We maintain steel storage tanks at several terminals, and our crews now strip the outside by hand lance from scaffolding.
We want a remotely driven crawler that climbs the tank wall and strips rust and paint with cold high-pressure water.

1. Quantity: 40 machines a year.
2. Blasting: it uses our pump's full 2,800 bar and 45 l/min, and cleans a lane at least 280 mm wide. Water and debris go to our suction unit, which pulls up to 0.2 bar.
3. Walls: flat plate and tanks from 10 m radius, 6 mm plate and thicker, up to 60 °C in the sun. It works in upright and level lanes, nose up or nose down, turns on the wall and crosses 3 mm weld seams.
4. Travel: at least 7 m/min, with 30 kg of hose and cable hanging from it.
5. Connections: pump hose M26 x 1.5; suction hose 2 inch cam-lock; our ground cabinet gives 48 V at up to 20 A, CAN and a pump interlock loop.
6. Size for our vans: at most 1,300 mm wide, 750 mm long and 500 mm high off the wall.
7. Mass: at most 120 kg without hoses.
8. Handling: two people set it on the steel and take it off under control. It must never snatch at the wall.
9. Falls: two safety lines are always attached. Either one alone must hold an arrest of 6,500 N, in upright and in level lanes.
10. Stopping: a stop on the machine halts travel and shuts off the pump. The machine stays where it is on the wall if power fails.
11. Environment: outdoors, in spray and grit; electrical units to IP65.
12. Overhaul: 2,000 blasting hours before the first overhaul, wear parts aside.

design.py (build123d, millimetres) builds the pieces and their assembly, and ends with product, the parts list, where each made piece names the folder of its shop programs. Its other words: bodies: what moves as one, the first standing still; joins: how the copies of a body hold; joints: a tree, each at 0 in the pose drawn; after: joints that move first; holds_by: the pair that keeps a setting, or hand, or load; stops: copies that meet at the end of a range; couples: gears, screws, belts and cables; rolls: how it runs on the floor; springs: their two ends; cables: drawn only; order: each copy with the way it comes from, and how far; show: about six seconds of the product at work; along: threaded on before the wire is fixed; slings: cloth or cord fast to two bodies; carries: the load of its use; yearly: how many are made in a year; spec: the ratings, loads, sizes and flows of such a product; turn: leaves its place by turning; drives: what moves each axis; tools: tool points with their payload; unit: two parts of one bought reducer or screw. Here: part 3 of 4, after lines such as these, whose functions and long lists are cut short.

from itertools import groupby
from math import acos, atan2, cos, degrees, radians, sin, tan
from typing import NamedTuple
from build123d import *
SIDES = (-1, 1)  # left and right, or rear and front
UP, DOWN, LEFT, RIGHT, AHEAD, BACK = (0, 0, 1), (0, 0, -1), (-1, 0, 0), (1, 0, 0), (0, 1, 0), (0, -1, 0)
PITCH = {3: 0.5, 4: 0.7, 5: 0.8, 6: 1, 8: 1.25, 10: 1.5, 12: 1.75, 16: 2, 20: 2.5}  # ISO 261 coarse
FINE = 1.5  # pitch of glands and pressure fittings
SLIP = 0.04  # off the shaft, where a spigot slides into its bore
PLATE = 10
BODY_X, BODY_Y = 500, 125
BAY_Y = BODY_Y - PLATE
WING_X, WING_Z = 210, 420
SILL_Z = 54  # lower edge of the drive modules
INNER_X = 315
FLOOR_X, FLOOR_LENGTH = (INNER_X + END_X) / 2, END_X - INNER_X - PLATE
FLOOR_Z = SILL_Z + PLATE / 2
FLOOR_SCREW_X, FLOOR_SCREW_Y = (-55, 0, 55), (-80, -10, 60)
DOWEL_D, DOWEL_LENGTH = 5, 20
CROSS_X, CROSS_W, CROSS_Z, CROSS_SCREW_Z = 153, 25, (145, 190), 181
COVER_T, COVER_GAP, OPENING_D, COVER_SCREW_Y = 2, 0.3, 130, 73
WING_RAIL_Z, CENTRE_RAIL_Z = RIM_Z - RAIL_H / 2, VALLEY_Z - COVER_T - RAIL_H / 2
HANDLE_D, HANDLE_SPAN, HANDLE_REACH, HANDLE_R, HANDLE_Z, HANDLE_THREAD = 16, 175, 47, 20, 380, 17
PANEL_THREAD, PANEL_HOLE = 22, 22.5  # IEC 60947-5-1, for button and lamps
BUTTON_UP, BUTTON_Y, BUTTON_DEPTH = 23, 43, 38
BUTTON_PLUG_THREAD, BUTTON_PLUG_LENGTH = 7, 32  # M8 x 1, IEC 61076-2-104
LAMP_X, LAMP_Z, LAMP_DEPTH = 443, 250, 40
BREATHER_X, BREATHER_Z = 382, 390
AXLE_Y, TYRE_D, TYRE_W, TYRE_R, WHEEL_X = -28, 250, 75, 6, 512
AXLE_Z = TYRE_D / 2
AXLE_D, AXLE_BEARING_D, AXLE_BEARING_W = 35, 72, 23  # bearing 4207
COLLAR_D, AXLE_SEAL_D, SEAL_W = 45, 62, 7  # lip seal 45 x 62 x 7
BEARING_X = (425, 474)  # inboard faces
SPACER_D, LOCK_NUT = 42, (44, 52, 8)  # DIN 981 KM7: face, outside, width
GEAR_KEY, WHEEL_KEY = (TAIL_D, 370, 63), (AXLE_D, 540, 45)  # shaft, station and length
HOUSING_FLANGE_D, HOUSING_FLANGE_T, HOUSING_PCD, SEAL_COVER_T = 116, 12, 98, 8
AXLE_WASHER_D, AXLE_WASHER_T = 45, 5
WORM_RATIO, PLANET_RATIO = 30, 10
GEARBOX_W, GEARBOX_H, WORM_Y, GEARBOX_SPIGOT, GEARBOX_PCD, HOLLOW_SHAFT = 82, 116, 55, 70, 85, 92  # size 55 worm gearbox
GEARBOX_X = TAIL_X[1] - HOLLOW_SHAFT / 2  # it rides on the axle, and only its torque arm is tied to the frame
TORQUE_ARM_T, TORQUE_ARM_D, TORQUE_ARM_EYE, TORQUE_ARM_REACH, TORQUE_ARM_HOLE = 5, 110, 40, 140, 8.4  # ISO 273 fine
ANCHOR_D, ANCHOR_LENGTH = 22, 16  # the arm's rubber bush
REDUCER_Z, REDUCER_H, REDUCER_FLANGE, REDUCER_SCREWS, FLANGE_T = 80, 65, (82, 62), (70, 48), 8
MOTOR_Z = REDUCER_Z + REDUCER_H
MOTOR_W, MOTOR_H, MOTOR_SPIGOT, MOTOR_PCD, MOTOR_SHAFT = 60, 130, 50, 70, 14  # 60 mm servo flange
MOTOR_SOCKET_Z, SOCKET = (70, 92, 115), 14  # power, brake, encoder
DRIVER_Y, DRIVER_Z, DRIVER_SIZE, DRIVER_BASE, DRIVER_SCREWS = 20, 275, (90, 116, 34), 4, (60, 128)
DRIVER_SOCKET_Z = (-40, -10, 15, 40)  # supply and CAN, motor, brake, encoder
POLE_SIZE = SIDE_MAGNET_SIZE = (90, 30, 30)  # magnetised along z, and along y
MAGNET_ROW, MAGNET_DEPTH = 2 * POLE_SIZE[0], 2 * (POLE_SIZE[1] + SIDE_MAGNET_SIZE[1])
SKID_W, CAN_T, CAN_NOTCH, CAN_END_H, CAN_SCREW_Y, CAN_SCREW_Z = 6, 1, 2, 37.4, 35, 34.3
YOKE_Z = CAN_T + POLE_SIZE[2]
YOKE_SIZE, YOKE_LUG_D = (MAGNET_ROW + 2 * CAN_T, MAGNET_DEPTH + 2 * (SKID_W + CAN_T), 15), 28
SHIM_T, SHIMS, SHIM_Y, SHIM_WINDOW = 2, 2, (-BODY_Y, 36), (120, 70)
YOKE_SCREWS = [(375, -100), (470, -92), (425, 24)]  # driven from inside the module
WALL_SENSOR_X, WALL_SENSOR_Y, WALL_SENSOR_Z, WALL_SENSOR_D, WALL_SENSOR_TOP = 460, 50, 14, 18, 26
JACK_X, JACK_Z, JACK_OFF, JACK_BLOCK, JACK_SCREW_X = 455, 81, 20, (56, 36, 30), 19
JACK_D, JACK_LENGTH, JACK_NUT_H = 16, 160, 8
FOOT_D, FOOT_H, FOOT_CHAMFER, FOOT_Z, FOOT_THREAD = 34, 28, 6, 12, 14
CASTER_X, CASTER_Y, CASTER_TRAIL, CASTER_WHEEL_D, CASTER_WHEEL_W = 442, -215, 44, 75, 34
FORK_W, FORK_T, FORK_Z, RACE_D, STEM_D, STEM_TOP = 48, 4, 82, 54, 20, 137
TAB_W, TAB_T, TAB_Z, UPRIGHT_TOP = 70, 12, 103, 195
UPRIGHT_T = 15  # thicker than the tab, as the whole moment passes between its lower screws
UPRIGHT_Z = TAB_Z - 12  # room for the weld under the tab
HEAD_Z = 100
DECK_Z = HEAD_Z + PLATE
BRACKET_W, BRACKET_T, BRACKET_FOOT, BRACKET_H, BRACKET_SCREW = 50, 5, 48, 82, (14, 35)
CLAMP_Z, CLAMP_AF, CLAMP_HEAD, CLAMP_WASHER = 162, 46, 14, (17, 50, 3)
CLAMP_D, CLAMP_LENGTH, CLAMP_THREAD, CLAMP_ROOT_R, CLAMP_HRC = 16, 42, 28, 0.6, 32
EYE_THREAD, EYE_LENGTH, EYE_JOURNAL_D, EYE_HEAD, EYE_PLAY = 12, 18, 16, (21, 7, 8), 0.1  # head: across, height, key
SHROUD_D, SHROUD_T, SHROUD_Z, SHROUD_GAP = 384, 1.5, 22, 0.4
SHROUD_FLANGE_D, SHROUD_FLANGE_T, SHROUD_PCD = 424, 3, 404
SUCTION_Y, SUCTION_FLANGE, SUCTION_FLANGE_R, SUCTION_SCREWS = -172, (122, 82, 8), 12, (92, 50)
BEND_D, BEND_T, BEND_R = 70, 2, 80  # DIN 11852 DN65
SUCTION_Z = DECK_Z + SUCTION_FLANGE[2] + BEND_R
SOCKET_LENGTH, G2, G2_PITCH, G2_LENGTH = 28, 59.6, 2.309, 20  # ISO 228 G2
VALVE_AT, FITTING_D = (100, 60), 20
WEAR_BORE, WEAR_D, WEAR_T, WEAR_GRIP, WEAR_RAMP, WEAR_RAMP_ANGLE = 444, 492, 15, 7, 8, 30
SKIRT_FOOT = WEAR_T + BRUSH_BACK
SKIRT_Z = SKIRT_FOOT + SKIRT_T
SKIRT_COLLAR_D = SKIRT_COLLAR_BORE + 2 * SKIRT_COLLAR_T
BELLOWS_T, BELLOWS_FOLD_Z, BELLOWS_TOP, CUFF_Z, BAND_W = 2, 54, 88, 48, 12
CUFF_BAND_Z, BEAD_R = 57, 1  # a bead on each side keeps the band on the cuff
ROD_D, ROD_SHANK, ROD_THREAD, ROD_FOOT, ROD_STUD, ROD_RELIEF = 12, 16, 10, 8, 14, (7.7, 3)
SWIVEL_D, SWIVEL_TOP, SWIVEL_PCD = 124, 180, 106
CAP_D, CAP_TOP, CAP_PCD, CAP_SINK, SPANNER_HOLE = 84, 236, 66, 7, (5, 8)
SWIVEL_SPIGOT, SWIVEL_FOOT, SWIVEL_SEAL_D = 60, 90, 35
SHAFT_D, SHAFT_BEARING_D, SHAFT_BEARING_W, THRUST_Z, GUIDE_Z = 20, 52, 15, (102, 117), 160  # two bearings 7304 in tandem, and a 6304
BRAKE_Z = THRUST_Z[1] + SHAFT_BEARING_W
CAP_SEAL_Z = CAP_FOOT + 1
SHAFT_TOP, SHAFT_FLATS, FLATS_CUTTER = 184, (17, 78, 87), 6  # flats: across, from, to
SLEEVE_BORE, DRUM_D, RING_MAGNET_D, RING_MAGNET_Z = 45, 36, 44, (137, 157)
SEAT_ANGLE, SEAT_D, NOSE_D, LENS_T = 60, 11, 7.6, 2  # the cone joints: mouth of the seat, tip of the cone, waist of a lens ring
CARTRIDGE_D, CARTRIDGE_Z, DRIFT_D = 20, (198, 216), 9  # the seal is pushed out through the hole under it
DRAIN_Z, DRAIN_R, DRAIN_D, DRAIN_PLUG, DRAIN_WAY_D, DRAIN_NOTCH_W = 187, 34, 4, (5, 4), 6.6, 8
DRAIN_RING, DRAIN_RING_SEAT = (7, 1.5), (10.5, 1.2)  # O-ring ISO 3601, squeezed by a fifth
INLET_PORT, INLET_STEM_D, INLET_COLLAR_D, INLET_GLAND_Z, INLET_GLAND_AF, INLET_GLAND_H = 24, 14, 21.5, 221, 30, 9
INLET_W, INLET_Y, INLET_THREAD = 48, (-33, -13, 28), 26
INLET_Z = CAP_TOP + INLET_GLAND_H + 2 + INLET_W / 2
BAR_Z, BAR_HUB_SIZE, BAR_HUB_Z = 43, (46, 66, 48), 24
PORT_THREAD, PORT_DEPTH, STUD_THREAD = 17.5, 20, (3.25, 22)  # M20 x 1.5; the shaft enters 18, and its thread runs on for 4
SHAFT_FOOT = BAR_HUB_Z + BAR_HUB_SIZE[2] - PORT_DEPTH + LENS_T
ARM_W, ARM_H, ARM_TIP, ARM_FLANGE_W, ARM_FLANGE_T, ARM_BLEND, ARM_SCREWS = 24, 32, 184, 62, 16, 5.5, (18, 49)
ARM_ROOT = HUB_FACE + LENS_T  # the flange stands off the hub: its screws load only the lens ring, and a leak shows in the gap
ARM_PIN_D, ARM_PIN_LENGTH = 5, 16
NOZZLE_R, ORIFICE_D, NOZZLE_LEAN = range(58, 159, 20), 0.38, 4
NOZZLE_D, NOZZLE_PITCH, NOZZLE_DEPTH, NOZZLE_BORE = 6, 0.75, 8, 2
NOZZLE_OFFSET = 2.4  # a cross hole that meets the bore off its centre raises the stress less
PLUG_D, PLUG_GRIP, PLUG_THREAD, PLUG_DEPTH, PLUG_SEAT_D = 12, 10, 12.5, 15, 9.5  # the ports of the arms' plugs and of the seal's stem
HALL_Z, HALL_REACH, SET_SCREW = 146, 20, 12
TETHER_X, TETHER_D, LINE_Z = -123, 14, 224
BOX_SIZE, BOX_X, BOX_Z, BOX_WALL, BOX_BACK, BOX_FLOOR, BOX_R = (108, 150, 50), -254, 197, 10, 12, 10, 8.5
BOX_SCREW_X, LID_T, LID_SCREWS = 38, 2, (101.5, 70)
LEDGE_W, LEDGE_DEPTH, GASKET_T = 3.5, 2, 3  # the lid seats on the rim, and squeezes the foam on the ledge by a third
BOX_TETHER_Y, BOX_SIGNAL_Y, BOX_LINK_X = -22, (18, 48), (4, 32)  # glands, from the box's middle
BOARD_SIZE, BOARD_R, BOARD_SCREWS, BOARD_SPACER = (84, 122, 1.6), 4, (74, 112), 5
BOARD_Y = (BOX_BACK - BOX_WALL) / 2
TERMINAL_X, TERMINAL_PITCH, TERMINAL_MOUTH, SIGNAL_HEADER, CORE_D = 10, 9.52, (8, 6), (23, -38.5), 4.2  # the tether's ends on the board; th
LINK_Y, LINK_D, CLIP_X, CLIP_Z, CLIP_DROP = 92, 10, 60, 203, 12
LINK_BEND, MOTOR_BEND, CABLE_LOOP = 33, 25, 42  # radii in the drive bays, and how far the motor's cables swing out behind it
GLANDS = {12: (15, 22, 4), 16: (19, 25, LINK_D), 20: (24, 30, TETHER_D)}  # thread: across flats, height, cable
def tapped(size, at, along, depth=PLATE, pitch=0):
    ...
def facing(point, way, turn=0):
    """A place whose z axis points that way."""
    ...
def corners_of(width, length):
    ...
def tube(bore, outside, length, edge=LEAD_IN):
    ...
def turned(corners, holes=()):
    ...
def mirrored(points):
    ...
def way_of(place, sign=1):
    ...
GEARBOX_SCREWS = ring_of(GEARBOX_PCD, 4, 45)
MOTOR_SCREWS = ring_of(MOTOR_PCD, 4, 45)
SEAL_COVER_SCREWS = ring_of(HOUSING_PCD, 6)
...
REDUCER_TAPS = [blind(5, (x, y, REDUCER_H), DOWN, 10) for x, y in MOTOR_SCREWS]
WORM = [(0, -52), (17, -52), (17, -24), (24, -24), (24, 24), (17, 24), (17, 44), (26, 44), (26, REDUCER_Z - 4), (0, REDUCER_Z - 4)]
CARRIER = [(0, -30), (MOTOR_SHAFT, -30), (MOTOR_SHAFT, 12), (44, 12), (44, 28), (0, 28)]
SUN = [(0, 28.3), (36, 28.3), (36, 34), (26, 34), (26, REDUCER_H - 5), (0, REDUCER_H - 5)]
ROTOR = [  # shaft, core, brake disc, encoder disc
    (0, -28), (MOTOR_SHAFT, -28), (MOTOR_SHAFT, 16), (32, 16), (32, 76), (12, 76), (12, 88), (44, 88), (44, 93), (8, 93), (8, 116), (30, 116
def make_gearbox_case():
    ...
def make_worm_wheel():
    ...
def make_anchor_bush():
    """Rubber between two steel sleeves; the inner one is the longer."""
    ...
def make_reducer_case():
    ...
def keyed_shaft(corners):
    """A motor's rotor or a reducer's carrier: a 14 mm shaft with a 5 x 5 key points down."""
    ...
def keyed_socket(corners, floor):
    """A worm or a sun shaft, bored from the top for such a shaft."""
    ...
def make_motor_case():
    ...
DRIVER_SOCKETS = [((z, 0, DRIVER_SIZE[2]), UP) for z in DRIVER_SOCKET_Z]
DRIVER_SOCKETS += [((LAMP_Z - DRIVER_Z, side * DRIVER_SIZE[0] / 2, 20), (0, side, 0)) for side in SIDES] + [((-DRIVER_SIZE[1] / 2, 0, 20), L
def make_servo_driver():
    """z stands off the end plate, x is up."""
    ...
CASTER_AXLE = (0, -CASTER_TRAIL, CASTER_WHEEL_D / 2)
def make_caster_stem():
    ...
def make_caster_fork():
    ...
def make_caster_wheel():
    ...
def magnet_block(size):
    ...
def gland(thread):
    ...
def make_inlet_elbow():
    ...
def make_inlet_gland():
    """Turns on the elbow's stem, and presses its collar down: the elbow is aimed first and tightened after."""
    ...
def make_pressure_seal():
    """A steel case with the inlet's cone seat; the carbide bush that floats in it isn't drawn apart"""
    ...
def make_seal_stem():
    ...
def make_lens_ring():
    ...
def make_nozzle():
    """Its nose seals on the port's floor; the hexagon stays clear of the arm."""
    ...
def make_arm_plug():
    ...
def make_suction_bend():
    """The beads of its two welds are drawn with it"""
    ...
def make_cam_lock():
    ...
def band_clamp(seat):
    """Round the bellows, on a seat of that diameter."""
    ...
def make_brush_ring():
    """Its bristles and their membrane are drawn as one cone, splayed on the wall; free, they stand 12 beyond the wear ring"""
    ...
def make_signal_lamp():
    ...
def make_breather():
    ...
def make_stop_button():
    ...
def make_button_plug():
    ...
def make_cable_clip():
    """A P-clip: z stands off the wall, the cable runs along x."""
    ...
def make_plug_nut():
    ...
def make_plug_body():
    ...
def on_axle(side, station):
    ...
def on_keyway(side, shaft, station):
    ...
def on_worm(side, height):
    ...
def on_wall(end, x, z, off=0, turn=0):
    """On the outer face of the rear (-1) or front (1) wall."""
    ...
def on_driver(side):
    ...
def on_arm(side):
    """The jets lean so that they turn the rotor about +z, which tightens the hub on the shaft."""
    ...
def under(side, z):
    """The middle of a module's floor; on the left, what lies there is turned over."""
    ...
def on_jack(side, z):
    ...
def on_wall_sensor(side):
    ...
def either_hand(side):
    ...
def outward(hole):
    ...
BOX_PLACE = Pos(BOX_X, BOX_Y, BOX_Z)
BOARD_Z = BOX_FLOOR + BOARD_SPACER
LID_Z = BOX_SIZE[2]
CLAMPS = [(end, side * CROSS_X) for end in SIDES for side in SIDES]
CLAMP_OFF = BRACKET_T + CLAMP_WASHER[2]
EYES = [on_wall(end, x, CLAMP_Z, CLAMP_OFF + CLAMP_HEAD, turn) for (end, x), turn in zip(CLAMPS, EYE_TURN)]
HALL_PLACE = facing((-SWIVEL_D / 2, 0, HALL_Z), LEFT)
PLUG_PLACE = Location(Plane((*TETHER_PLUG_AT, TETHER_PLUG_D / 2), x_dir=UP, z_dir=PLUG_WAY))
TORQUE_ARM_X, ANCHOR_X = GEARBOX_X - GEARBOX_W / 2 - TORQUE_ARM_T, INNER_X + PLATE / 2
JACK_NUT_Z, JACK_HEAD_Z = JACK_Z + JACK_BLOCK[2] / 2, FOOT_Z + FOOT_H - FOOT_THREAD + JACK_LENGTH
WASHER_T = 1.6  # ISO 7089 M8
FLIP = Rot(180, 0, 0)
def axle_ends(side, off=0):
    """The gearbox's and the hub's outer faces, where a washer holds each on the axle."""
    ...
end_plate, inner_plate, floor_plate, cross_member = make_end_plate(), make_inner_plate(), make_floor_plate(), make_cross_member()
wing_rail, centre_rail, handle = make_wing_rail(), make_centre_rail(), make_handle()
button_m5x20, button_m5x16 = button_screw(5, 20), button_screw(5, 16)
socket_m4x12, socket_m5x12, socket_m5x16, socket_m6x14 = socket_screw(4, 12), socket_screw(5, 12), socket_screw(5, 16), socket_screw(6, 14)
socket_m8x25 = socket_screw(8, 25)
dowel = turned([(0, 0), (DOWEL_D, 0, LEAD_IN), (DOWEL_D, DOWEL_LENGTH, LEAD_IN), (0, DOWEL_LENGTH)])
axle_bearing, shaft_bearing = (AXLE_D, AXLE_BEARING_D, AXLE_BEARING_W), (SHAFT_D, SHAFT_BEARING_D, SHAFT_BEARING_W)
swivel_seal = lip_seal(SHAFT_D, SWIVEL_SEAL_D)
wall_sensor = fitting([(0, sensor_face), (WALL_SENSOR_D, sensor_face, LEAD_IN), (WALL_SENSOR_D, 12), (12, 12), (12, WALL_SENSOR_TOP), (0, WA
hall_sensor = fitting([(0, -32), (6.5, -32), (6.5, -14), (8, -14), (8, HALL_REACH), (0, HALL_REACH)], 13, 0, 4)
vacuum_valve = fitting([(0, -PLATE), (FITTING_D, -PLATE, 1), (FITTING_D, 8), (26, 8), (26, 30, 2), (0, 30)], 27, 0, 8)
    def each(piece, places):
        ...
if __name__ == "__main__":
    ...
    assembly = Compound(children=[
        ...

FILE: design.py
        *each(floor_plate, [under(s, FLOOR_Z) for s in SIDES]),  # Floor plate
        *each(cross_member, [Pos(s * CROSS_X, 0, 0) for s in SIDES]),  # Cross member
        *each(wing_rail, [Pos(0, e * (BAY_Y - PLATE / 2), WING_RAIL_Z) * either_hand(s) for e in SIDES for s in SIDES]),  # Wing rail
        *each(centre_rail, [Pos(0, e * (BAY_Y - PLATE / 2), CENTRE_RAIL_Z) for e in SIDES]),  # Centre rail
        *each(button_m5x20, [on_wall(e, x, z) for e in SIDES for x, z in WALL_SCREWS]),  # Wall screw
        *each(button_m5x20, [on_wall(e, x, z) for e in SIDES for x, z in RAIL_SCREWS]),  # Rail screw
        *each(dowel, [on_wall(e, x, z, -DOWEL_LENGTH) for e in SIDES for x, z in DOWELS]),  # Dowel
        *each(sunk_screw(5, 20), [on_wall(e, x, CROSS_SCREW_Z) for e, x in CLAMPS]),  # Cross member screw
        *each(button_m5x20, [facing((s * (FLOOR_X + k * (FLOOR_LENGTH / 2 + PLATE)), y, FLOOR_Z), (s * k, 0, 0)) for s in SIDES for k in SIDES for y in FLOOR_SCREW_Y]),  # Floor screw
        Pos(0, 0, 0) * make_cover(),  # Cover-1
        *each(socket_m5x12, [Pos(x, y, WING_Z) for x, y in COVER_SCREWS]),  # Cover screw
        *each(handle, [Pos(s * BODY_X, 0, HANDLE_Z) * either_hand(s) for s in SIDES]),  # Handle
        *each(socket_m8x25, [facing((s * FLANGE_X, e * HANDLE_SPAN / 2, HANDLE_Z), (-s, 0, 0)) for s in SIDES for e in SIDES]),  # Handle screw

        *each(make_gearbox_case(), [Pos(s * GEARBOX_X, AXLE_Y, AXLE_Z) for s in SIDES]),  # Gearbox case
        *each(make_worm_wheel(), [on_axle(s, GEARBOX_X) for s in SIDES]),  # Worm wheel
        *each(keyed_socket(WORM, REDUCER_Z - 31), [on_worm(s, 0) for s in SIDES]),  # Worm
        *each(make_torque_arm(), [on_axle(s, TORQUE_ARM_X) for s in SIDES]),  # Torque arm
        *each(socket_screw(8, 16), [on_axle(s, TORQUE_ARM_X) * Pos(x, y) * FLIP for s in SIDES for x, y in GEARBOX_SCREWS]),  # Gearbox screw
        *each(make_anchor_bush(), [on_axle(s, ANCHOR_X) * Pos(TORQUE_ARM_REACH, 0) for s in SIDES]),  # Anchor bush
        *each(socket_m8x25, [on_axle(s, ANCHOR_X + ANCHOR_LENGTH) * Pos(TORQUE_ARM_REACH, 0) for s in SIDES]),  # Anchor screw
        *each(make_reducer_case(), [on_worm(s, REDUCER_Z) for s in SIDES]),  # Reducer case
        *each(keyed_shaft(CARRIER), [on_worm(s, REDUCER_Z) for s in SIDES]),  # Planet carrier
        *each(keyed_socket(SUN, REDUCER_H - 29), [on_worm(s, REDUCER_Z) for s in SIDES]),  # Sun shaft
        *each(socket_m5x16, [on_worm(s, REDUCER_Z + FLANGE_T) * Pos(x, y) for s in SIDES for x, y in corners_of(*REDUCER_SCREWS)]),  # Reducer screw
        *each(make_motor_case(), [on_worm(s, MOTOR_Z) for s in SIDES]),  # Motor case
        *each(keyed_shaft(ROTOR), [on_worm(s, MOTOR_Z) for s in SIDES]),  # Motor rotor
        *each(socket_m5x16, [on_worm(s, MOTOR_Z + FLANGE_T) * Pos(x, y) for s in SIDES for x, y in MOTOR_SCREWS]),  # Motor screw
        *each(make_servo_driver(), [on_driver(s) for s in SIDES]),  # Servo driver
        *each(socket_m4x12, [on_driver(s) * Pos(x, y, DRIVER_BASE) for s in SIDES for y, x in corners_of(*DRIVER_SCREWS)]),  # Driver screw

        *each(make_bearing_housing(), [on_axle(s, FLANGE_X) for s in SIDES]),  # Bearing housing
        *each(sunk_screw(6, 20), [on_axle(s, BODY_X) * Pos(x, y) for s in SIDES for x, y in HOUSING_SCREWS]),  # Housing screw
        *each(make_axle(), [on_axle(s, WHEEL_X) for s in SIDES]),  # Axle
        *each(inner_ring(*axle_bearing), [on_axle(s, x) for s in SIDES for x in BEARING_X]),  # Axle bearing inner ring
        *each(outer_ring(*axle_bearing), [on_axle(s, x) for s in SIDES for x in BEARING_X]),  # Axle bearing outer ring
        *each(make_inner_spacer(), [on_axle(s, BEARING_X[0] + AXLE_BEARING_W) for s in SIDES]),  # Inner spacer
        *each(make_outer_spacer(), [on_axle(s, BEARING_X[0] + AXLE_BEARING_W) for s in SIDES]),  # Outer spacer
        *each(make_lock_nut(), [on_axle(s, BEARING_X[0]) * FLIP for s in SIDES]),  # Axle lock nut
        *each(parallel_key(*GEAR_KEY[::2]), [on_keyway(s, *GEAR_KEY[:2]) for s in SIDES]),  # Gearbox key
        *each(parallel_key(*WHEEL_KEY[::2]), [on_keyway(s, *WHEEL_KEY[:2]) for s in SIDES]),  # Wheel key
        *each(make_seal_cover(), [on_axle(s, BODY_X) for s in SIDES]),  # Seal cover
        *each(lip_seal(COLLAR_D, AXLE_SEAL_D), [on_axle(s, BODY_X + SEAL_COVER_T - SEAL_W) for s in SIDES]),  # Axle seal
        *each(sunk_screw(6, 30), [on_axle(s, BODY_X) * outward(h) for s in SIDES for h in SEAL_COVER_HOLES]),  # Seal cover screw
        *each(make_wheel_hub(), [on_axle(s, WHEEL_X) for s in SIDES]),  # Wheel hub
        *each(make_wheel_rim(), [on_axle(s, WHEEL_X) for s in SIDES]),  # Wheel rim
        *each(make_tyre(), [on_axle(s, WHEEL_X) for s in SIDES]),  # Tyre
        *each(socket_screw(8, 20), [on_axle(s, WHEEL_X) * outward(h) for s in SIDES for h in HUB_HOLES]),  # Rim screw
        *each(make_axle_washer(), [place for s in SIDES for place in axle_ends(s)]),  # Axle washer
        *each(socket_screw(10, 25), [place for s in SIDES for place in axle_ends(s, AXLE_WASHER_T)]),  # Axle screw

        on_magnet(1, YOKE_Z) * make_magnet_yoke(),  # Magnet yoke-1
        on_magnet(-1, YOKE_Z) * make_left_magnet_yoke(),  # Left magnet yoke-1
        *each(magnet_block(POLE_SIZE), [on_magnet(s, CAN_T) * Pos(x, y) for s in SIDES for x, y in POLES]),  # Magnet block
        *each(magnet_block(SIDE_MAGNET_SIZE), [on_magnet(s, CAN_T) * Pos(x, y) for s in SIDES for x, y in SIDE_MAGNETS]),  # Side magnet
        *each(make_magnet_skid(), [on_magnet(s, CAN_T) * either_hand(e) * Pos(0, MAGNET_DEPTH / 2) for s in SIDES for e in SIDES]),  # Magnet skid
        *each(make_magnet_can(), [on_magnet(s) for s in SIDES]),  # Magnet can
        *each(button_screw(3, 8), [on_magnet(s, CAN_SCREW_Z) * facing((k * (YOKE_SIZE[0] / 2 + CAN_T), e * CAN_SCREW_Y, 0), (k, 0, 0)) for s in SIDES for k in SIDES for e in SIDES]),  # Can screw
        *each(make_magnet_shim(), [under(s, SILL_Z - (k + 0.5) * SHIM_T) for s in SIDES for k in range(SHIMS)]),  # Magnet shim
        *each(turned(tube(8.4, 16, WASHER_T, 0)), [Pos(x, y, SILL_Z + PLATE) for x, y in mirrored(YOKE_SCREWS)]),  # Yoke washer
        *each(socket_screw(8, 22), [Pos(x, y, SILL_Z + PLATE + WASHER_T) for x, y in mirrored(YOKE_SCREWS)]),  # Yoke screw

        *each(make_jack_block(), [Pos(s * JACK_X, BODY_Y, JACK_Z) for s in SIDES]),  # Jack block
        *each(socket_m8x25, [on_wall(1, x, z, -PLATE) * FLIP for x, z in JACK_BLOCK_SCREWS]),  # Jack block screw
        *each(hexagon_bolt(JACK_D, JACK_LENGTH, 24, 10), [on_jack(s, JACK_HEAD_Z) for s in SIDES]),  # Jack screw
        *each(nut(JACK_D, 24, JACK_NUT_H), [on_jack(s, JACK_NUT_Z) for s in SIDES]),  # Jack nut
        *each(nut(JACK_D, 24, JACK_NUT_H), [on_jack(s, FOOT_Z + FOOT_H) for s in SIDES]),  # Foot nut
        *each(make_jack_foot(), [on_jack(s, FOOT_Z) for s in SIDES]),  # Jack foot

        *each(make_caster_upright(), [on_wall(-1, s * CASTER_X, UPRIGHT_Z) for s in SIDES]),  # Caster upright
        *each(make_caster_tab(), [Pos(s * CASTER_X, CASTER_Y, TAB_Z) for s in SIDES]),  # Caster tab

        *each(socket_screw(8, 40), [on_wall(-1, x, z, UPRIGHT_T) for x, z in CASTER_SCREWS]),  # Caster bracket screw
        *each(nut(8, 13, 6.8, 2.4), [on_wall(-1, x, z, -PLATE) * FLIP for x, z in CASTER_SCREWS]),  # Caster bracket nut
        *each(make_caster_stem(), [Pos(s * CASTER_X, CASTER_Y, 0) for s in SIDES]),  # Caster stem
        *each(make_caster_fork(), [Pos(s * CASTER_X, CASTER_Y, 0) for s in SIDES]),  # Caster fork
        *each(make_caster_wheel(), [Pos(s * CASTER_X, CASTER_Y, 0) * facing(CASTER_AXLE, RIGHT) for s in SIDES]),  # Caster wheel
        *each(nut(STEM_D, 30, 10), [Pos(s * CASTER_X, CASTER_Y, TAB_Z) * FLIP for s in SIDES]),  # Stem nut

        Pos(0, 0, HEAD_Z) * make_head_plate(),  # Head plate-1
        *each(make_head_bracket(), [Pos(x, e * BODY_Y, DECK_Z) * either_hand(e) for e, x in CLAMPS]),  # Head bracket
        *each(socket_m6x14, [Pos(x, y, DECK_Z + BRACKET_T) for x, y in BRACKET_SCREWS]),  # Head bracket screw
        *each(turned(tube(*CLAMP_WASHER, 0)), [on_wall(e, x, CLAMP_Z, BRACKET_T) for e, x in CLAMPS]),  # Clamp washer
        *each(make_clamp_bolt(), [on_wall(e, x, CLAMP_Z, CLAMP_OFF) for e, x in CLAMPS]),  # Clamp bolt
        *each(make_eye_bolt(), EYES),  # Eye bolt
        *each(make_eye_ring(), EYES),  # Eye ring
        Pos(0, 0, SHROUD_Z) * make_shroud(),  # Shroud-1
        Pos(0, 0, HEAD_Z - SHROUD_FLANGE_T) * make_shroud_flange(),  # Shroud flange-1
        *each(socket_screw(6, 12), [Pos(x, y, HEAD_Z - SHROUD_FLANGE_T) * FLIP for x, y in SHROUD_SCREWS]),  # Shroud screw
        Pos(0, SUCTION_Y, DECK_Z) * make_suction_flange(),  # Suction flange-1
        *each(sunk_screw(6, 16), [Pos(0, SUCTION_Y, DECK_Z) * outward(h) for h in SUCTION_HOLES]),  # Suction screw
        Pos(0, SUCTION_Y, SUCTION_Z - BEND_R) * make_suction_bend(),  # Suction bend-1
        facing((0, SUCTION_Y - BEND_R, SUCTION_Z), BACK) * make_suction_socket(),  # Suction socket-1
        facing((0, SUCTION_Y - BEND_R - SOCKET_LENGTH, SUCTION_Z), BACK) * make_cam_lock(),  # Cam-lock-1
        Pos(*VALVE_AT, DECK_Z) * vacuum_valve,  # Vacuum valve-1

        Pos(0, 0, SKIRT_FOOT) * make_skirt_ring(),  # Skirt ring-1
        Pos(0, 0, SKIRT_Z) * make_skirt_collar(),  # Skirt collar-1
        Pos(0, 0, 0) * make_brush_ring(),  # Brush ring-1
        Pos(0, 0, 0) * make_wear_ring(),  # Wear ring-1
        *each(socket_screw(5, 14), [Pos(x, y, WEAR_T - WEAR_GRIP) * FLIP for x, y in WEAR_SCREWS]),  # Wear ring screw
        Pos(0, 0, 0) * make_bellows(),  # Bellows-1
        Pos(0, 0, BELLOWS_TOP - BAND_W - 2) * band_clamp(SHROUD_D),  # Band clamp-1
        Pos(0, 0, CUFF_BAND_Z - BAND_W / 2) * band_clamp(SKIRT_COLLAR_D),  # Cuff clamp-1
        *each(make_guide_rod(), [Pos(x, y, SKIRT_Z) for x, y in RODS]),  # Guide rod
        *each(nut(ROD_FOOT, 13, 6.8), [Pos(x, y, SKIRT_FOOT) * FLIP for x, y in RODS]),  # Rod foot nut
        *each(make_skirt_spring(), [Pos(x, y, SKIRT_Z) for x, y in RODS]),  # Skirt spring
        *each(make_guide_bush(), [Pos(x, y, HEAD_Z) for x, y in RODS]),  # Guide bush
        *each(turned(tube(10.5, 20, 2, 0)), [Pos(x, y, ROD_TOP_Z) for x, y in RODS]),  # Stop washer
        *each(nut(ROD_THREAD, 16, 8.4, 3), [Pos(x, y, ROD_TOP_Z + 2) for x, y in RODS]),  # Stop nut

        Pos(0, 0, DECK_Z) * make_swivel_housing(),  # Swivel housing-1
        *each(socket_screw(8, 80), [Pos(x, y, SWIVEL_TOP) for x, y in SWIVEL_SCREWS]),  # Swivel screw
        *each(swivel_seal, [Pos(0, 0, SWIVEL_FOOT + SEAL_W) * FLIP, Pos(0, 0, CAP_SEAL_Z)]),  # Swivel lip seal
        Pos(0, 0, SHAFT_FOOT) * make_swivel_shaft(),  # Swivel shaft-1
        *each(inner_ring(*shaft_bearing), [Pos(0, 0, z) for z in THRUST_Z]),  # Thrust bearing inner ring
        *each(outer_ring(*shaft_bearing), [Pos(0, 0, z) for z in THRUST_Z]),  # Thrust bearing outer ring
        Pos(0, 0, GUIDE_Z) * inner_ring(*shaft_bearing),  # Guide bearing inner ring-1
        Pos(0, 0, GUIDE_Z) * outer_ring(*shaft_bearing),  # Guide bearing outer ring-1
        Pos(0, 0, RING_MAGNET_Z[0]) * turned(tube(DRUM_D, RING_MAGNET_D, RING_MAGNET_Z[1] - RING_MAGNET_Z[0])),  # Brake magnet-1
        Pos(0, 0, BRAKE_Z) * make_brake_sleeve(),  # Brake sleeve-1
        facing(((SHAFT_BEARING_D - SLIP) / 2 + SET_SCREW, 0, HALL_Z), RIGHT) * screw(6, SET_SCREW, [(6, 0)], 3, 3.5),  # Sleeve screw-1
        Pos(0, 0, SWIVEL_TOP) * make_swivel_cap(),  # Swivel cap-1
        *each(socket_screw(6, 65), [Pos(x, y, CAP_TOP - CAP_SINK) for x, y in CAP_SCREWS]),  # Cap screw
        *each(screw(*DRAIN_PLUG, [(DRAIN_PLUG[0], 0)], 2.5, 2), [facing((0, e * CAP_D / 2, DRAIN_Z), (0, e, 0)) for e in SIDES]),  # Drain plug
        *each(make_drain_ring(), [Pos(x, y, SWIVEL_TOP - DRAIN_RING_SEAT[1] / 2) for x, y in DRAINS]),  # Drain O-ring
        Pos(0, 0, SHAFT_TOP) * make_seal_stem(),  # Seal stem-1
        Pos(0, 0, CARTRIDGE_Z[0]) * make_pressure_seal(),  # Pressure seal-1
        Pos(0, 0, CAP_TOP) * make_inlet_elbow(),  # Inlet elbow-1
        Pos(0, 0, CAP_TOP) * make_inlet_gland(),  # Inlet gland-1
        *each(make_lens_ring(), [Pos(0, 0, SHAFT_FOOT - LENS_T / 2), *[on_arm(s) * Pos(0, 0, ARM_ROOT - LENS_T / 2) for s in SIDES]]),  # Lens ring
        Pos(0, 0, BAR_Z) * make_spray_hub(),  # Spray hub-1
        *each(make_spray_arm(), [on_arm(s) for s in SIDES]),  # Spray arm
        *each(turned(tube(3, ARM_PIN_D, ARM_PIN_LENGTH, 0.4)), [on_arm(s) * Pos(*ARM_PIN, ARM_ROOT - (LENS_T + ARM_PIN_LENGTH) / 2) for s in SIDES]),  # Arm pin
        *each(socket_screw(8, 30), [on_arm(s) * Pos(x, y, ARM_ROOT + ARM_FLANGE_T) for s in SIDES for x, y in corners_of(*ARM_SCREWS)]),  # Arm screw
        *each(make_arm_plug(), [on_arm(s) * Pos(0, 0, ARM_TIP) for s in SIDES]),  # Arm plug
        *each(make_nozzle(), [on_arm(s) * facing((-ARM_H / 2, NOZZLE_OFFSET, r), LEFT) for s in SIDES for r in NOZZLE_R]),  # Nozzle

        BOX_PLACE * make_junction_box(),  # Junction box-1
        *each(button_m5x16, [on_wall(-1, x, z) for x, z in BOX_SCREWS]),  # Box screw
        *each(turned(tube(3.2, 6, BOARD_SPACER, 0)), [BOX_PLACE * Pos(x, y, BOX_FLOOR) for x, y in BOARD_SCREW_AT]),  # Board spacer
        BOX_PLACE * Pos(0, BOARD_Y, BOARD_Z) * make_control_board(),  # Control board-1
        *each(socket_screw(3, 12), [BOX_PLACE * Pos(x, y, BOARD_Z + BOARD_SIZE[2]) for x, y in BOARD_SCREW_AT]),  # Board screw
        BOX_PLACE * Pos(0, 0, LID_Z - LEDGE_DEPTH) * make_box_gasket(),  # Box gasket-1
        BOX_PLACE * Pos(0, 0, LID_Z) * make_box_lid(),  # Box lid-1
        *each(socket_screw(3, 8), [BOX_PLACE * Pos(x, y, LID_Z + LID_T) for x, y in LID_SCREW_AT]),  # Lid screw
        *each(gland(20), [on_wall(-1, TETHER_X, LINE_Z), BOX_PLACE * outward(BOX_GLANDS[0])]),  # Tether gland
        *each(gland(12), [BOX_PLACE * outward(h) for h in BOX_GLANDS[1:3]]),  # Signal gland
        *each(gland(16), [*[facing((s * (INNER_X - PLATE / 2), LINK_Y, LINE_Z), (-s, 0, 0)) for s in SIDES], *[BOX_PLACE * outward(h) for h in BOX_GLANDS[3:]]]),  # Link gland
        *each(make_cable_clip(), [facing((s * CLIP_X, BAY_Y, CLIP_Z - CLIP_DROP), BACK) for s in SIDES]),  # Cable clip
        *each(button_screw(4, 6), [facing((s * CLIP_X, BAY_Y - 1, CLIP_Z - CLIP_DROP), BACK) for s in SIDES]),  # Clip screw
        *each(make_signal_lamp(), [on_wall(-1, s * LAMP_X, LAMP_Z) for s in SIDES]),  # Signal lamp
        *each(make_breather(), [on_wall(1, s * BREATHER_X, BREATHER_Z) for s in SIDES]),  # Breather
        BUTTON_PLACE * make_stop_button(),  # Stop button-1
        BUTTON_PLACE * Pos(0, 0, -BUTTON_DEPTH) * make_button_plug(),  # Button plug-1
        *each(nut(PANEL_THREAD, 25, 4), [*[on_wall(-1, s * LAMP_X, LAMP_Z, -PLATE) * FLIP for s in SIDES], BUTTON_PLACE * Pos(0, 0, -COVER_T) * FLIP]),  # Panel nut
        *each(wall_sensor, [on_wall_sensor(s) for s in SIDES]),  # Wall sensor
        HALL_PLACE * hall_sensor,  # Rotor sensor-1
        PLUG_PLACE * make_plug_nut(),  # Tether plug nut-1
        PLUG_PLACE * make_plug_body(),  # Tether plug-1
    ])


# ---------------------------------------------------------------- product

ALLOY, SHEET_ALLOY, STAINLESS, TURNING, HARD_STAINLESS = "aluminium 6061-T6", "aluminium 5052-H32", "stainless steel 304", "stainless steel 303", "stainless steel 420"
SATIN, STEEL = "anodised aluminium", "stainless steel"
HANDS = ((0, -1, "left"), (1, 1, "right"))


def made(name, material, finish, **more):
    return {name: {"folder": name.lower().replace(" ", "_"), "material": material, "finish": finish, **more}}


def bought(name, what, finish=STEEL, material=STAINLESS, **more):
    return {name: {"bought": what, "finish": finish, "material": material, **more}}


def standard(what, *names):
    return {name: {"bought": what, "finish": STEEL, "material": STAINLESS} for name in names}


def male(d, pitch, start, end):
    return {"male": True, "d": d, "pitch": pitch, "from": [0, 0, start], "to": [0, 0, end]}


def female(d, pitch, start, end):
    return {**male(d, pitch, start, end), "male": False}


def taps(holes):
    return [{"male": False, "d": h.tap, "pitch": h.pitch, "from": h.at, "to": Vector(h.at) + Vector(h.along) * h.tap_depth} for h in holes if h.tap]


def some(piece, count, group=0):
    """The copies of one group: left or right, rear or front."""
    return [f"{piece}-{group * count + k + 1}" for k in range(count)]


def both(n, *pieces):
    return [f"{piece}-{n + 1}" for piece in pieces]


def put(copies, way=None, travel=40, **more):
    step = {"put": [copies] if isinstance(copies, str) else copies, **more}
    return {**step, "from": way, "travel": travel} if way else step


def group(name, *steps):
    return {"group": name, "steps": list(steps)}


def lead(body, place, z, sign=1):
    """A cable's point on the axis of a gland or socket; it runs with that axis (1) or against it (-1)."""
    return [body, (place * Pos(0, 0, z)).position, way_of(place, sign)]


def through_gland(place, thread, sign):
    """Out of (1) or into (-1) the room behind a gland."""
    return [lead("frame", place, z, sign) for z in (-8, GLANDS[thread][1])[::sign]]


def box_gland(k, sign):
    place = BOX_PLACE * outward(BOX_GLANDS[k])
    return [lead("frame", place, z, sign) for z in (-BOX_WALL - 3, GLANDS[BOX_GLANDS[k].tap][1])[::sign]]


def driver_socket(side, k):
    return lead("frame", on_driver(side) * facing(*DRIVER_SOCKETS[k]), SOCKET, -1)


def cable(d, points, finish="black rubber"):
    return {"d": d, "finish": finish, "through": points}


SERVICE_LOOP = [  # 400 of lead, so that the cover is lifted off before its button is unplugged
    ((-182, 62, 210), (0, 1, 0.3)), ((-186, 78, 250), UP), ((-232, 66, 330), (-1, -0.4, 0.6)), ((-268, 25, 335), BACK), ((-228, -8, 315), (1, 0, -0.3)),
    ((-165, 2, 275), (1, 0.2, -1)), ((-152, 8, 245), DOWN)]


def tether_cores():
    """From the end of the sheath: the two power cores to the terminal, the signal pairs to their plug."""
    def in_box(x, y, z, way):
        return ["frame", (BOX_PLACE * Pos(x, y, z)).position, way]

    sheath, axis, top = BOX_CAVITY[0] / 2 - 3, LINE_Z - BOX_Z, BOARD_Z + BOARD_SIZE[2]
    power = [cable(CORE_D, [in_box(sheath, BOX_TETHER_Y + side * CORE_D / 2, axis - 2, LEFT),
                            in_box(TERMINAL_X + TERMINAL_MOUTH[0], BOX_TETHER_Y + side * TERMINAL_PITCH / 2, top + TERMINAL_MOUTH[1], LEFT)], finish)
             for side, finish in zip(SIDES, ("red plastic", "blue plastic"))]
    x, y = SIGNAL_HEADER[0] + 5, SIGNAL_HEADER[1] + BOARD_Y
    return [*power, cable(2, [in_box(sheath, BOX_TETHER_Y, axis + 4, LEFT), in_box(x, (BOX_TETHER_Y + y) / 2, axis + 12, BACK), in_box(x, y, top + 10, DOWN)], "white plastic")]


def module_cables(n, side):
    """The motor's three cables turn behind it, and come forward between it and the driver; the link passes under them."""
    clips = [["frame", (s * CLIP_X, BAY_Y - LINK_D / 2 - 1, CLIP_Z), RIGHT] for s in SIDES]
    across = [["frame", (BOX_X + BOX_LINK_X[1] + 36, LINK_Y + 4, LINE_Z), RIGHT], *clips] if side > 0 else []
    entry = through_gland(facing((side * (INNER_X - PLATE / 2), LINK_Y, LINE_Z), (-side, 0, 0)), 16, -1)
    socket_x, turn_y = FLANGE_X - DRIVER_SIZE[2] - SOCKET, AXLE_Y + WORM_Y - MOTOR_W / 2 - SOCKET - CABLE_LOOP
    link = [["frame", (side * (socket_x - 2 * LINK_BEND), LINK_Y, LINE_Z), (side, 0, 0)], ["frame", (side * (socket_x - LINK_BEND), (LINK_Y + DRIVER_Y) / 2, (LINE_Z + DRIVER_Z + DRIVER_SOCKET_Z[0]) / 2), BACK]]

    def to_motor(k):
        top, end = AXLE_Z + MOTOR_Z + MOTOR_SOCKET_Z[k], DRIVER_Z + DRIVER_SOCKET_Z[k + 1]
        lane = socket_x - MOTOR_BEND
        return [lead("frame", on_worm(side, MOTOR_Z) * facing((0, -MOTOR_W / 2, MOTOR_SOCKET_Z[k]), BACK), SOCKET),
                ["frame", (side * (GEARBOX_X + lane) / 2, turn_y, (top + end) / 2), (side, 0, -1.5)], ["frame", (side * lane, DRIVER_Y - MOTOR_BEND, end), AHEAD], driver_socket(side, k + 1)]

    return [
        cable(LINK_D, [*box_gland(3 + n, 1), *across, *entry, *link, driver_socket(side, 0)]),
        cable(7, to_motor(0), "orange rubber"),
        cable(5, to_motor(1)),
        cable(6, to_motor(2), "green rubber"),
        cable(4, [lead("frame", on_wall(-1, side * LAMP_X, LAMP_Z), -LAMP_DEPTH, -1), driver_socket(side, 5 - n)]),
        cable(4, [lead("frame", on_wall_sensor(side), WALL_SENSOR_TOP), driver_socket(side, 6)]),
    ]


def module_steps(n, side, hand):
    """One drive module, complete with its wheel. The axle runs in its housing before the drive is slid onto its tail."""
    out, inboard = (side, 0, 0), (-side, 0, 0)
    bearings = [[f"Axle bearing {ring} ring-{2 * n + k}" for ring in ("inner", "outer")] for k in (1, 2)]
    washers, screws = some("Axle washer", 2, n), some("Axle screw", 2, n)
    below, ends = way_of(on_magnet(side), -1), [way_of(on_magnet(side) * facing((0, 0, 0), way)) for way in (LEFT, RIGHT)]
    return [
        group(f"{hand} torque arm", put(both(n, "Torque arm")), put(both(n, "Anchor bush"), out)),
        group(f"{hand} drive", put(both(n, "Gearbox case", "Worm wheel", "Worm")),
              put(both(n, "Reducer case", "Planet carrier", "Sun shaft"), UP), put(some("Reducer screw", 4, n), UP, 20),
              put(both(n, "Motor case", "Motor rotor"), UP), put(some("Motor screw", len(MOTOR_SCREWS), n), UP, 140),
              put(f"@{hand} torque arm", inboard), put(some("Gearbox screw", len(GEARBOX_SCREWS), n), inboard),
              put(both(n, "Inner plate"), inboard), put(both(n, "Anchor screw"), out), put(both(n, "Link gland"), inboard)),
        group(f"{hand} end", put(both(n, "End plate")), put(both(n, "Handle"), out), put(some("Handle screw", 2, n), inboard),
              put(both(n, "Servo driver"), inboard), put(some("Driver screw", 4, n), inboard), put(both(n, "Bearing housing"), inboard), put(some("Housing screw", len(HOUSING_SCREWS), n), out)),
        group(f"{hand} axle", put(both(n, "Axle")), put(bearings[1], inboard, 190), put(both(n, "Inner spacer", "Outer spacer"), inboard, 180), put(bearings[0], inboard, 140),
              put(both(n, "Axle lock nut"), inboard, 120), put(both(n, "Gearbox key", "Wheel key"), UP)),
        group(f"{hand} seal", put(both(n, "Seal cover")), put(both(n, "Axle seal"), out)),
        group(f"{hand} wheel", put(both(n, "Wheel rim")), put(both(n, "Tyre"), out, 90), put(both(n, "Wheel hub"), out, 90), put(some("Rim screw", len(HUB_SCREWS), n), out, 90)),
        group(f"{hand} module", put(both(n, "Floor plate")), put(both(n, "Wall sensor"), UP, 70), put(f"@{hand} end", out, 120), put(some("Floor screw", len(FLOOR_SCREW_Y), 2 * n + 1), out),
              put(f"@{hand} axle", out, 260), put(f"@{hand} seal", out, 80), put(some("Seal cover screw", len(SEAL_COVER_SCREWS), n), out),
              put(f"@{hand} drive", inboard, 120), put(some("Floor screw", len(FLOOR_SCREW_Y), 2 * n), inboard), put(washers[0], inboard), put(screws[0], inboard),
              put(f"@{hand} wheel", out, 80), put(washers[1], out, 60), put(screws[1], out, 60)),
        group(f"{hand} magnet", put(YOKES[n]), *[put(block, below) for block in magnet_row(n)], put(both(n, "Magnet can"), below, 60),
              *[put(some("Can screw", 2, 2 * n + k), way) for k, way in enumerate(ends)], *[put(shim, UP) for shim in reversed(some("Magnet shim", SHIMS, n))]),
        group(f"{hand} jack screw", put(both(n, "Jack screw")), put(both(n, "Jack nut"), DOWN, 90)),
        group(f"{hand} caster", put(both(n, "Caster stem", "Caster fork", "Caster wheel")), put(both(n, "Stem nut"), UP, 60)),
        group(f"{hand} caster bracket", put(both(n, "Caster upright")), put(both(n, "Caster tab"), BACK), put(f"@{hand} caster", DOWN, 60)),
        group(f"{hand} arm", put(both(n, "Spray arm")), put(both(n, "Arm plug"), out), put(some("Nozzle", len(NOZZLE_R), n), way_of(on_arm(side) * facing((0, 0, 0), LEFT)))),
    ]


def magnet_row(n):
    """What is bonded to a yoke. A jig holds the blocks against each other while the epoxy sets."""
    return some("Magnet block", len(POLES), n) + some("Side magnet", len(SIDE_MAGNETS), n) + some("Magnet skid", 2, n)


def wall_steps(n, end):
    """The screws and dowels that hold the modules and cross members to one wall."""
    out = (0, end, 0)
    return [put(some("Dowel", len(DOWELS), n), out), put(some("Wall screw", len(WALL_SCREWS), n), out), put(some("Cross member screw", 2, n), out)]


def hinge(name, on, moves, at, axis, **more):
    return {"name": name, "type": "hinge", "on": on, "moves": moves, "at": at, "axis": axis, **more}


GEARBOX = f"servo worm gearbox size 55, {WORM_RATIO}:1, hollow shaft 25, 160 Nm, 250 Nm peak"
REDUCER = f"planetary reducer 60 mm, {PLANET_RATIO}:1"
MOTOR = "servo motor 48 V 400 W 3000 rpm 1.27 Nm with brake and 17-bit encoder, IP65"
CASTER = "heavy swivel castor 75 x 34, cast nylon wheel, stem M20 8.8, 500 kg"
EYE = "swivel lifting eye bolt M12 x 18 with captive key, EN 1677-1 grade 10, zinc flake, working load 750 kg in any direction"

PLUG = "cable plug SP29, 7 poles, 25 A, IP68"
ELBOW = "high-pressure elbow 3000 bar, M26 x 1.5 to a 60 degree cone, with collar and gland nut M24 x 1.5"
AXLE_BEARING = "double-row ball bearing 4207-2RS, 35 x 72 x 23"
THRUST_BEARING = "angular contact ball bearing 7304 B-2RS, 20 x 52 x 15, greased for life, matched for tandem"
GUIDE_BEARING = "stainless ball bearing 6304-2RS, 20 x 52 x 15"
RING_STEEL = "bearing steel 100Cr6"
RAILS = some("Wing rail", 4) + some("Centre rail", 2)
YOKES = ("Left magnet yoke-1", "Magnet yoke-1")
WATER_BAR, JET_THRUST, WATER_THRUST, MAGNET_PULL, CASTER_LOAD, JACK_LOAD = 2800, 560, 7900, 7600, 4400, 3900
ARREST_LOAD = 6500
RATED_TORQUE, PEAK_TORQUE = 140, 220
JACK_RANGE = [360 * z / PITCH[JACK_D] for z in (JACK_NUT_Z + JACK_NUT_H - JACK_HEAD_Z, JACK_Z - JACK_BLOCK[2] / 2 - FOOT_Z - FOOT_H - JACK_NUT_H)]

product = {
    "name": "Tank wall water-blasting crawler",
    "yearly": 40,
    "pieces": {
        **made("Front wall", ALLOY, SATIN), **made("Rear wall", ALLOY, SATIN), **made("End plate", ALLOY, SATIN), **made("Inner plate", ALLOY, SATIN),
        **made("Floor plate", ALLOY, SATIN), **made("Cross member", ALLOY, SATIN, threads=taps(CROSS_HOLES)), **made("Wing rail", ALLOY, SATIN), **made("Centre rail", ALLOY, SATIN),
        **made("Cover", SHEET_ALLOY, SATIN), **made("Handle", STAINLESS, "polished stainless steel"),
        **made("Caster upright", "structural steel S355", "zinc steel"), **made("Caster tab", "structural steel S355", "zinc steel"),
        **made("Bearing housing", ALLOY, SATIN), **made("Seal cover", ALLOY, SATIN), **made("Axle", HARD_STAINLESS, STEEL),
        **made("Inner spacer", TURNING, STEEL), **made("Outer spacer", ALLOY, "aluminium"),
        **made("Wheel hub", TURNING, STEEL), **made("Wheel rim", ALLOY, "#1e2022 anodised"), **made("Tyre", "rubber NR", "black rubber"), **made("Axle washer", TURNING, STEEL),  # the tyres are 80 Shore A
        **made("Torque arm", SHEET_ALLOY, "aluminium"),
        **made("Magnet yoke", "mild steel S235", "zinc steel"), **made("Left magnet yoke", "mild steel S235", "zinc steel"),
        **made("Magnet skid", ALLOY, "aluminium"), **made("Magnet can", STAINLESS, STEEL), **made("Magnet shim", SHEET_ALLOY, "aluminium"),
        **made("Jack block", "mild steel S235", "zinc steel"), **made("Jack foot", "acetal (POM)", "black plastic"),
        **made("Head plate", ALLOY, SATIN), **made("Head bracket", "mild steel S235", "black paint"),
        **made("Clamp bolt", HARD_STAINLESS, "blackened steel", threads=[male(CLAMP_D, PITCH[CLAMP_D], -CLAMP_LENGTH, CLAMP_THREAD - CLAMP_LENGTH)]),  # both threads greased; tightened to 70 N m
        **made("Shroud", STAINLESS, STEEL), **made("Shroud flange", STAINLESS, STEEL), **made("Suction flange", STAINLESS, STEEL), **made("Suction socket", STAINLESS, STEEL),
        **made("Skirt ring", ALLOY, SATIN), **made("Skirt collar", SHEET_ALLOY, SATIN), **made("Wear ring", "HDPE", "black plastic"), **made("Bellows", "rubber EPDM", "black rubber"),
        **made("Guide rod", TURNING, STEEL), **made("Guide bush", "phosphor bronze", "bronze"), **made("Skirt spring", STAINLESS, STEEL),
        **made("Swivel housing", "aluminium 7075-T6", "#1e2022 anodised"), **made("Swivel cap", HARD_STAINLESS, STEEL),
        **made("Swivel shaft", HARD_STAINLESS, STEEL, threads=[male(FITTING_D, FINE, *STUD_THREAD)]),
        **made("Spray hub", HARD_STAINLESS, STEEL, threads=taps(BAR_HUB_HOLES)), **made("Spray arm", HARD_STAINLESS, STEEL),
        **made("Brake sleeve", "copper", "copper"),
        **made("Junction box", ALLOY, SATIN), **made("Box lid", SHEET_ALLOY, SATIN), **made("Box gasket", "foam", "black rubber"), **made("Control board", "FR4", "green plastic"),

        **bought("Gearbox case", GEARBOX, "#5a7fa8 paint", "aluminium A380", grams=2790, threads=taps(GEARBOX_TAPS)),
        **bought("Worm wheel", GEARBOX, "bronze", "phosphor bronze", grams=1450), **bought("Worm", GEARBOX, "steel", "case-hardening steel 16MnCr5", grams=360),
        **bought("Anchor bush", "rubber-metal bush 8 x 22 x 16, 2 kN", "zinc steel", "mild steel S235", grams=22),
        **bought("Reducer case", REDUCER, "aluminium", ALLOY, grams=650, threads=taps(REDUCER_TAPS)),
        **bought("Planet carrier", REDUCER, "steel", "alloy steel 42CrMo4", grams=240), **bought("Sun shaft", REDUCER, "steel", "alloy steel 42CrMo4", grams=110),
        **bought("Motor case", MOTOR, "black paint", ALLOY, grams=1250), **bought("Motor rotor", MOTOR, "steel", "steel C45", grams=450),
        **bought("Servo driver", "servo driver 48 V 15 A, 30 A peak, CANopen, two-channel safe torque off with safe brake output, 24 V inputs and outputs, IP65", "dark grey paint", ALLOY, grams=450),
        **bought("Axle bearing inner ring", AXLE_BEARING, "steel", RING_STEEL, grams=130),
        **bought("Axle bearing outer ring", AXLE_BEARING, "steel", RING_STEEL, grams=270),
        **bought("Thrust bearing inner ring", THRUST_BEARING, "steel", RING_STEEL, grams=45),
        **bought("Thrust bearing outer ring", THRUST_BEARING, "steel", RING_STEEL, grams=100),
        **bought("Guide bearing inner ring", GUIDE_BEARING, STEEL, HARD_STAINLESS, grams=45),
        **bought("Guide bearing outer ring", GUIDE_BEARING, STEEL, HARD_STAINLESS, grams=100),
        **bought("Axle lock nut", "lock nut KM7, M35 x 1.5, self-locking", threads=[female(AXLE_D, FINE, 0, LOCK_NUT[2])]),
        **bought("Gearbox key", "parallel key DIN 6885 A 8 x 7 x 63"), **bought("Wheel key", "parallel key DIN 6885 A 10 x 8 x 45"),
        **bought("Axle seal", "shaft lip seal 45 x 62 x 7 NBR", "black rubber", "rubber NBR", grams=17),
        **bought("Swivel lip seal", "shaft lip seal 20 x 35 x 7 NBR", "black rubber", "rubber NBR", grams=7),
        **bought("Magnet block", "neodymium magnet N48SH, 90 x 30 x 30, magnetised through its height", "nickel", "neodymium", grams=608),
        **bought("Side magnet", "neodymium magnet N48SH, 90 x 30 x 30, magnetised across its width", "nickel", "neodymium", grams=608),
        **bought("Brake magnet", "neodymium ring magnet N42SH, 44 x 36 x 20, 8 poles", "nickel", "neodymium", grams=75),
        **bought("Caster stem", CASTER, "zinc steel", "bolt steel 23MnB4", grams=260, threads=[male(STEM_D, PITCH[STEM_D], FORK_Z + 10, STEM_TOP)]),
        **bought("Caster fork", CASTER, "zinc steel", "structural steel S355", grams=450), **bought("Caster wheel", CASTER, "#d9cc9a plastic", "PA6", grams=150),
        **bought("Clamp washer", "washer ISO 7093 M16, 17 x 50 x 3"),
        # An eye is screwed in by its ring, which its key locks to the bolt meanwhile; the key isn't drawn
        **bought("Eye bolt", EYE, "zinc steel", "alloy steel 42CrMo4", threads=[male(EYE_THREAD, PITCH[EYE_THREAD], 0, -EYE_LENGTH)]), **bought("Eye ring", EYE, "zinc steel", "alloy steel 42CrMo4"),
        **bought("Suction bend", "welding bend DIN 11852 DN65, 70 x 2, 90 degrees"),
        **bought("Cam-lock", "cam-lock adapter 2 inch type F", "polished stainless steel", "stainless steel 316", threads=[male(G2, G2_PITCH, 0, 2 - G2_LENGTH)]),
        **bought("Vacuum valve", "vacuum relief valve M20 x 1.5, 0.2 bar", grams=110, threads=[male(FITTING_D, FINE, 0, -PLATE)]),
        **bought("Band clamp", "worm-drive band clamp 370 to 400 x 12"), **bought("Cuff clamp", "worm-drive band clamp 440 to 470 x 12"),
        **bought("Brush ring", "flanged ring brush 400 x 492, nylon bristles 27 long with a sealing membrane", "black plastic", "PA6", grams=250),
        **bought("Inlet elbow", ELBOW, threads=taps([tapped(INLET_THREAD, (0, INLET_Y[0], INLET_Z - CAP_TOP), AHEAD, 18, FINE)])),
        **bought("Inlet gland", ELBOW, threads=[male(INLET_PORT, FINE, 0, INLET_GLAND_Z - CAP_TOP)]),
        # Nothing rubs in the seal: 0.15 l/min weeps through a gap of 0.004 round the stem, which is drawn wider
        **bought("Pressure seal", "carbide gap seal cartridge 6 x 20 x 18, 3000 bar, 3000 rpm"),
        **bought("Seal stem", "carbide seal stem 6 x 3, vented shank M12 x 1.5, 3000 bar", "steel", "tungsten carbide", grams=25, threads=[male(PLUG_D, FINE, 0, -PLUG_GRIP)]),
        **standard("ISO4026 M6x12", "Sleeve screw"),  # keeps the brake sleeve from turning
        **standard("ISO4026 M5x4", "Drain plug"), **bought("Drain O-ring", "ORING 7x1.5", "black rubber", "rubber EPDM"),  # the plugs are set in thread sealant
        # Each ring bites at its tips, 7.6 across, with 30 kN: 100 N m on the shaft's flats, or 10 N m on each of an arm's four screws. It is drawn as crushed
        **bought("Lens ring", "double cone ring 6 x 11, 60 degrees, 3000 bar", STEEL, "stainless steel 316"), **bought("Arm pin", "stainless spring pin ISO 8752, 5 x 16"),
        # A nozzle seals on a narrow ridge at its nose, which is drawn flat
        **bought("Nozzle", "sapphire nozzle 0.38 mm, M6 x 0.75, 3000 bar", threads=[male(NOZZLE_D, NOZZLE_PITCH, 0, -NOZZLE_D)]),
        **bought("Arm plug", "high-pressure cone plug M12 x 1.5, 3000 bar", threads=[male(PLUG_D, FINE, 0, -PLUG_GRIP)]),
        **bought("Tether gland", "cable gland M20 x 1.5, 8 to 14 mm, IP68", "nickel", "brass C360", threads=[male(20, FINE, 0, -8)]),
        **bought("Link gland", "GLAND M16", "nickel", "brass C360"), **bought("Signal gland", "GLAND M12", "nickel", "brass C360"),
        **bought("Cable clip", "P-clip 10 mm"), **bought("Board spacer", "spacer 6 x 3.2 x 5", "white plastic", "PA6"),
        **bought("Signal lamp", "LED dome lamp 24 V 1 W, M22 x 1, IP67", "#9a94c8 plastic", "PC", grams=35, threads=[male(PANEL_THREAD, 1, 0, -16)]),
        **bought("Breather", "breather vent M12 x 1.5, IP68", "black plastic", "PA6", threads=[male(12, FINE, 0, -PLATE)]),
        **bought("Stop button", "latching push switch 22 mm, two normally closed contacts with forced opening, 48 V 2 A, IP67, with M8 socket", grams=45,
                 threads=[male(PANEL_THREAD, 1, 0, -18), male(8, 1, -BUTTON_DEPTH, -BUTTON_DEPTH - BUTTON_PLUG_THREAD)]),
        **bought("Button plug", "cable plug M8, 4 poles, IP67", "black plastic", "PA6", grams=8, threads=[female(8, 1, 0, -BUTTON_PLUG_THREAD - 1)]),
        **bought("Panel nut", "panel nut M22 x 1", threads=[female(PANEL_THREAD, 1, 0, 4)]),
        **bought("Wall sensor", "field-immune inductive sensor M18 x 1, 20 mm range, 24 V, IP68", "nickel", "brass C360", grams=70, threads=[male(WALL_SENSOR_D, 1, 0, -50)]),
        **bought("Rotor sensor", "Hall speed sensor M8 x 1, 5 V, IP68", grams=20, threads=[male(8, 1, 0, -14)]),
        **bought("Tether plug", PLUG, "black plastic", "PA6", grams=90), **bought("Tether plug nut", PLUG, "#1c78c0 plastic", "PA6", grams=15),

        **standard("ISO7380 M5x20", "Wall screw", "Rail screw", "Floor screw"), **standard("ISO7380 M5x16", "Box screw"),
        **standard("ISO7380 M3x8", "Can screw"), **standard("ISO7380 M4x6", "Clip screw"), **standard("ISO2338 5x20", "Dowel"),
        **standard("ISO10642 M5x20", "Cross member screw"), **standard("ISO10642 M6x30", "Seal cover screw"), **standard("ISO10642 M6x20", "Housing screw"), **standard("ISO10642 M6x16", "Suction screw"),
        **standard("ISO4762 M3x12", "Board screw"), **standard("ISO4762 M3x8", "Lid screw"), **standard("ISO4762 M4x12", "Driver screw"), **standard("ISO4762 M5x12", "Cover screw"),
        **standard("ISO4762 M5x14", "Wear ring screw"), **standard("ISO4762 M5x16", "Reducer screw", "Motor screw"), **standard("ISO4762 M6x12", "Shroud screw"),
        **standard("ISO4762 M6x14", "Head bracket screw"), **standard("ISO4762 M6x65", "Cap screw"), **standard("ISO4762 M8x16", "Gearbox screw"),
        **standard("ISO4762 M8x20", "Rim screw"), **standard("ISO4762 M8x22", "Yoke screw"), **standard("ISO4762 M8x25", "Handle screw", "Anchor screw", "Jack block screw"),
        **standard("ISO4762 M8x30", "Arm screw"), **standard("ISO4762 M8x40", "Caster bracket screw"), **standard("ISO4762 M8x80", "Swivel screw"),
        **standard("ISO4762 M10x25", "Axle screw"), **standard("ISO4017 M16x160", "Jack screw"), **standard("ISO4035 M16", "Jack nut", "Foot nut"),
        **standard("ISO7040 M8", "Caster bracket nut"), **standard("ISO4035 M20", "Stem nut"), **standard("ISO7089 M8", "Yoke washer"),
        **standard("ISO4032 M8", "Rod foot nut"), **standard("ISO7040 M10", "Stop nut"), **standard("ISO7089 M10", "Stop washer"),
    },
    "bodies": {
        "frame": ["Front wall-1"],
        **{f"{hand} wheel": [*both(n, "Axle", "Worm wheel", "Inner spacer", "Axle lock nut", "Gearbox key", "Wheel key", "Wheel hub", "Wheel rim", "Tyre"),
                             *some("Axle washer", 2, n), *some("Axle screw", 2, n), *some("Axle bearing inner ring", 2, n), *some("Rim screw", len(HUB_SCREWS), n)] for n, _, hand in HANDS},
        **{f"{hand} worm": both(n, "Worm", "Planet carrier") for n, _, hand in HANDS},
        **{f"{hand} motor rotor": both(n, "Motor rotor", "Sun shaft") for n, _, hand in HANDS},
        **{f"{hand} caster fork": both(n, "Caster fork") for n, _, hand in HANDS},
        **{f"{hand} caster wheel": both(n, "Caster wheel") for n, _, hand in HANDS},
        **{f"{hand} jack": both(n, "Jack screw", "Foot nut", "Jack foot") for n, _, hand in HANDS},
        **{f"eye {n + 1}": both(n, "Eye ring") for n in range(len(EYES))},
        "head": [*both(0, "Head plate", "Shroud", "Shroud flange", "Suction flange", "Suction bend", "Suction socket", "Cam-lock", "Vacuum valve", "Bellows", "Band clamp",
                       "Swivel housing", "Guide bearing outer ring", "Brake sleeve", "Swivel cap", "Pressure seal", "Inlet elbow", "Inlet gland", "Rotor sensor", "Sleeve screw"),
                 *some("Swivel lip seal", 2), *some("Thrust bearing outer ring", 2), *some("Drain plug", 2), *some("Drain O-ring", 2),
                 *some("Head bracket", 4), *some("Head bracket screw", len(BRACKET_SCREWS)), *some("Shroud screw", len(SHROUD_SCREWS)), *some("Suction screw", 4),
                 *some("Guide bush", len(RODS)), *some("Skirt spring", len(RODS)), *some("Swivel screw", len(SWIVEL_SCREWS)), *some("Cap screw", len(CAP_SCREWS))],
        "skirt": [*both(0, "Skirt ring", "Skirt collar", "Brush ring", "Wear ring", "Cuff clamp"), *some("Wear ring screw", len(WEAR_SCREWS)),
                  *some("Guide rod", len(RODS)), *some("Rod foot nut", len(RODS)), *some("Stop washer", len(RODS)), *some("Stop nut", len(RODS))],
        "jet rotor": [*both(0, "Swivel shaft", "Guide bearing inner ring", "Brake magnet", "Seal stem", "Spray hub"), *some("Thrust bearing inner ring", 2), *some("Lens ring", 3),
                      *some("Spray arm", 2), *some("Arm pin", 2), *some("Arm screw", 8), *some("Arm plug", 2), *some("Nozzle", 2 * len(NOZZLE_R))],
    },
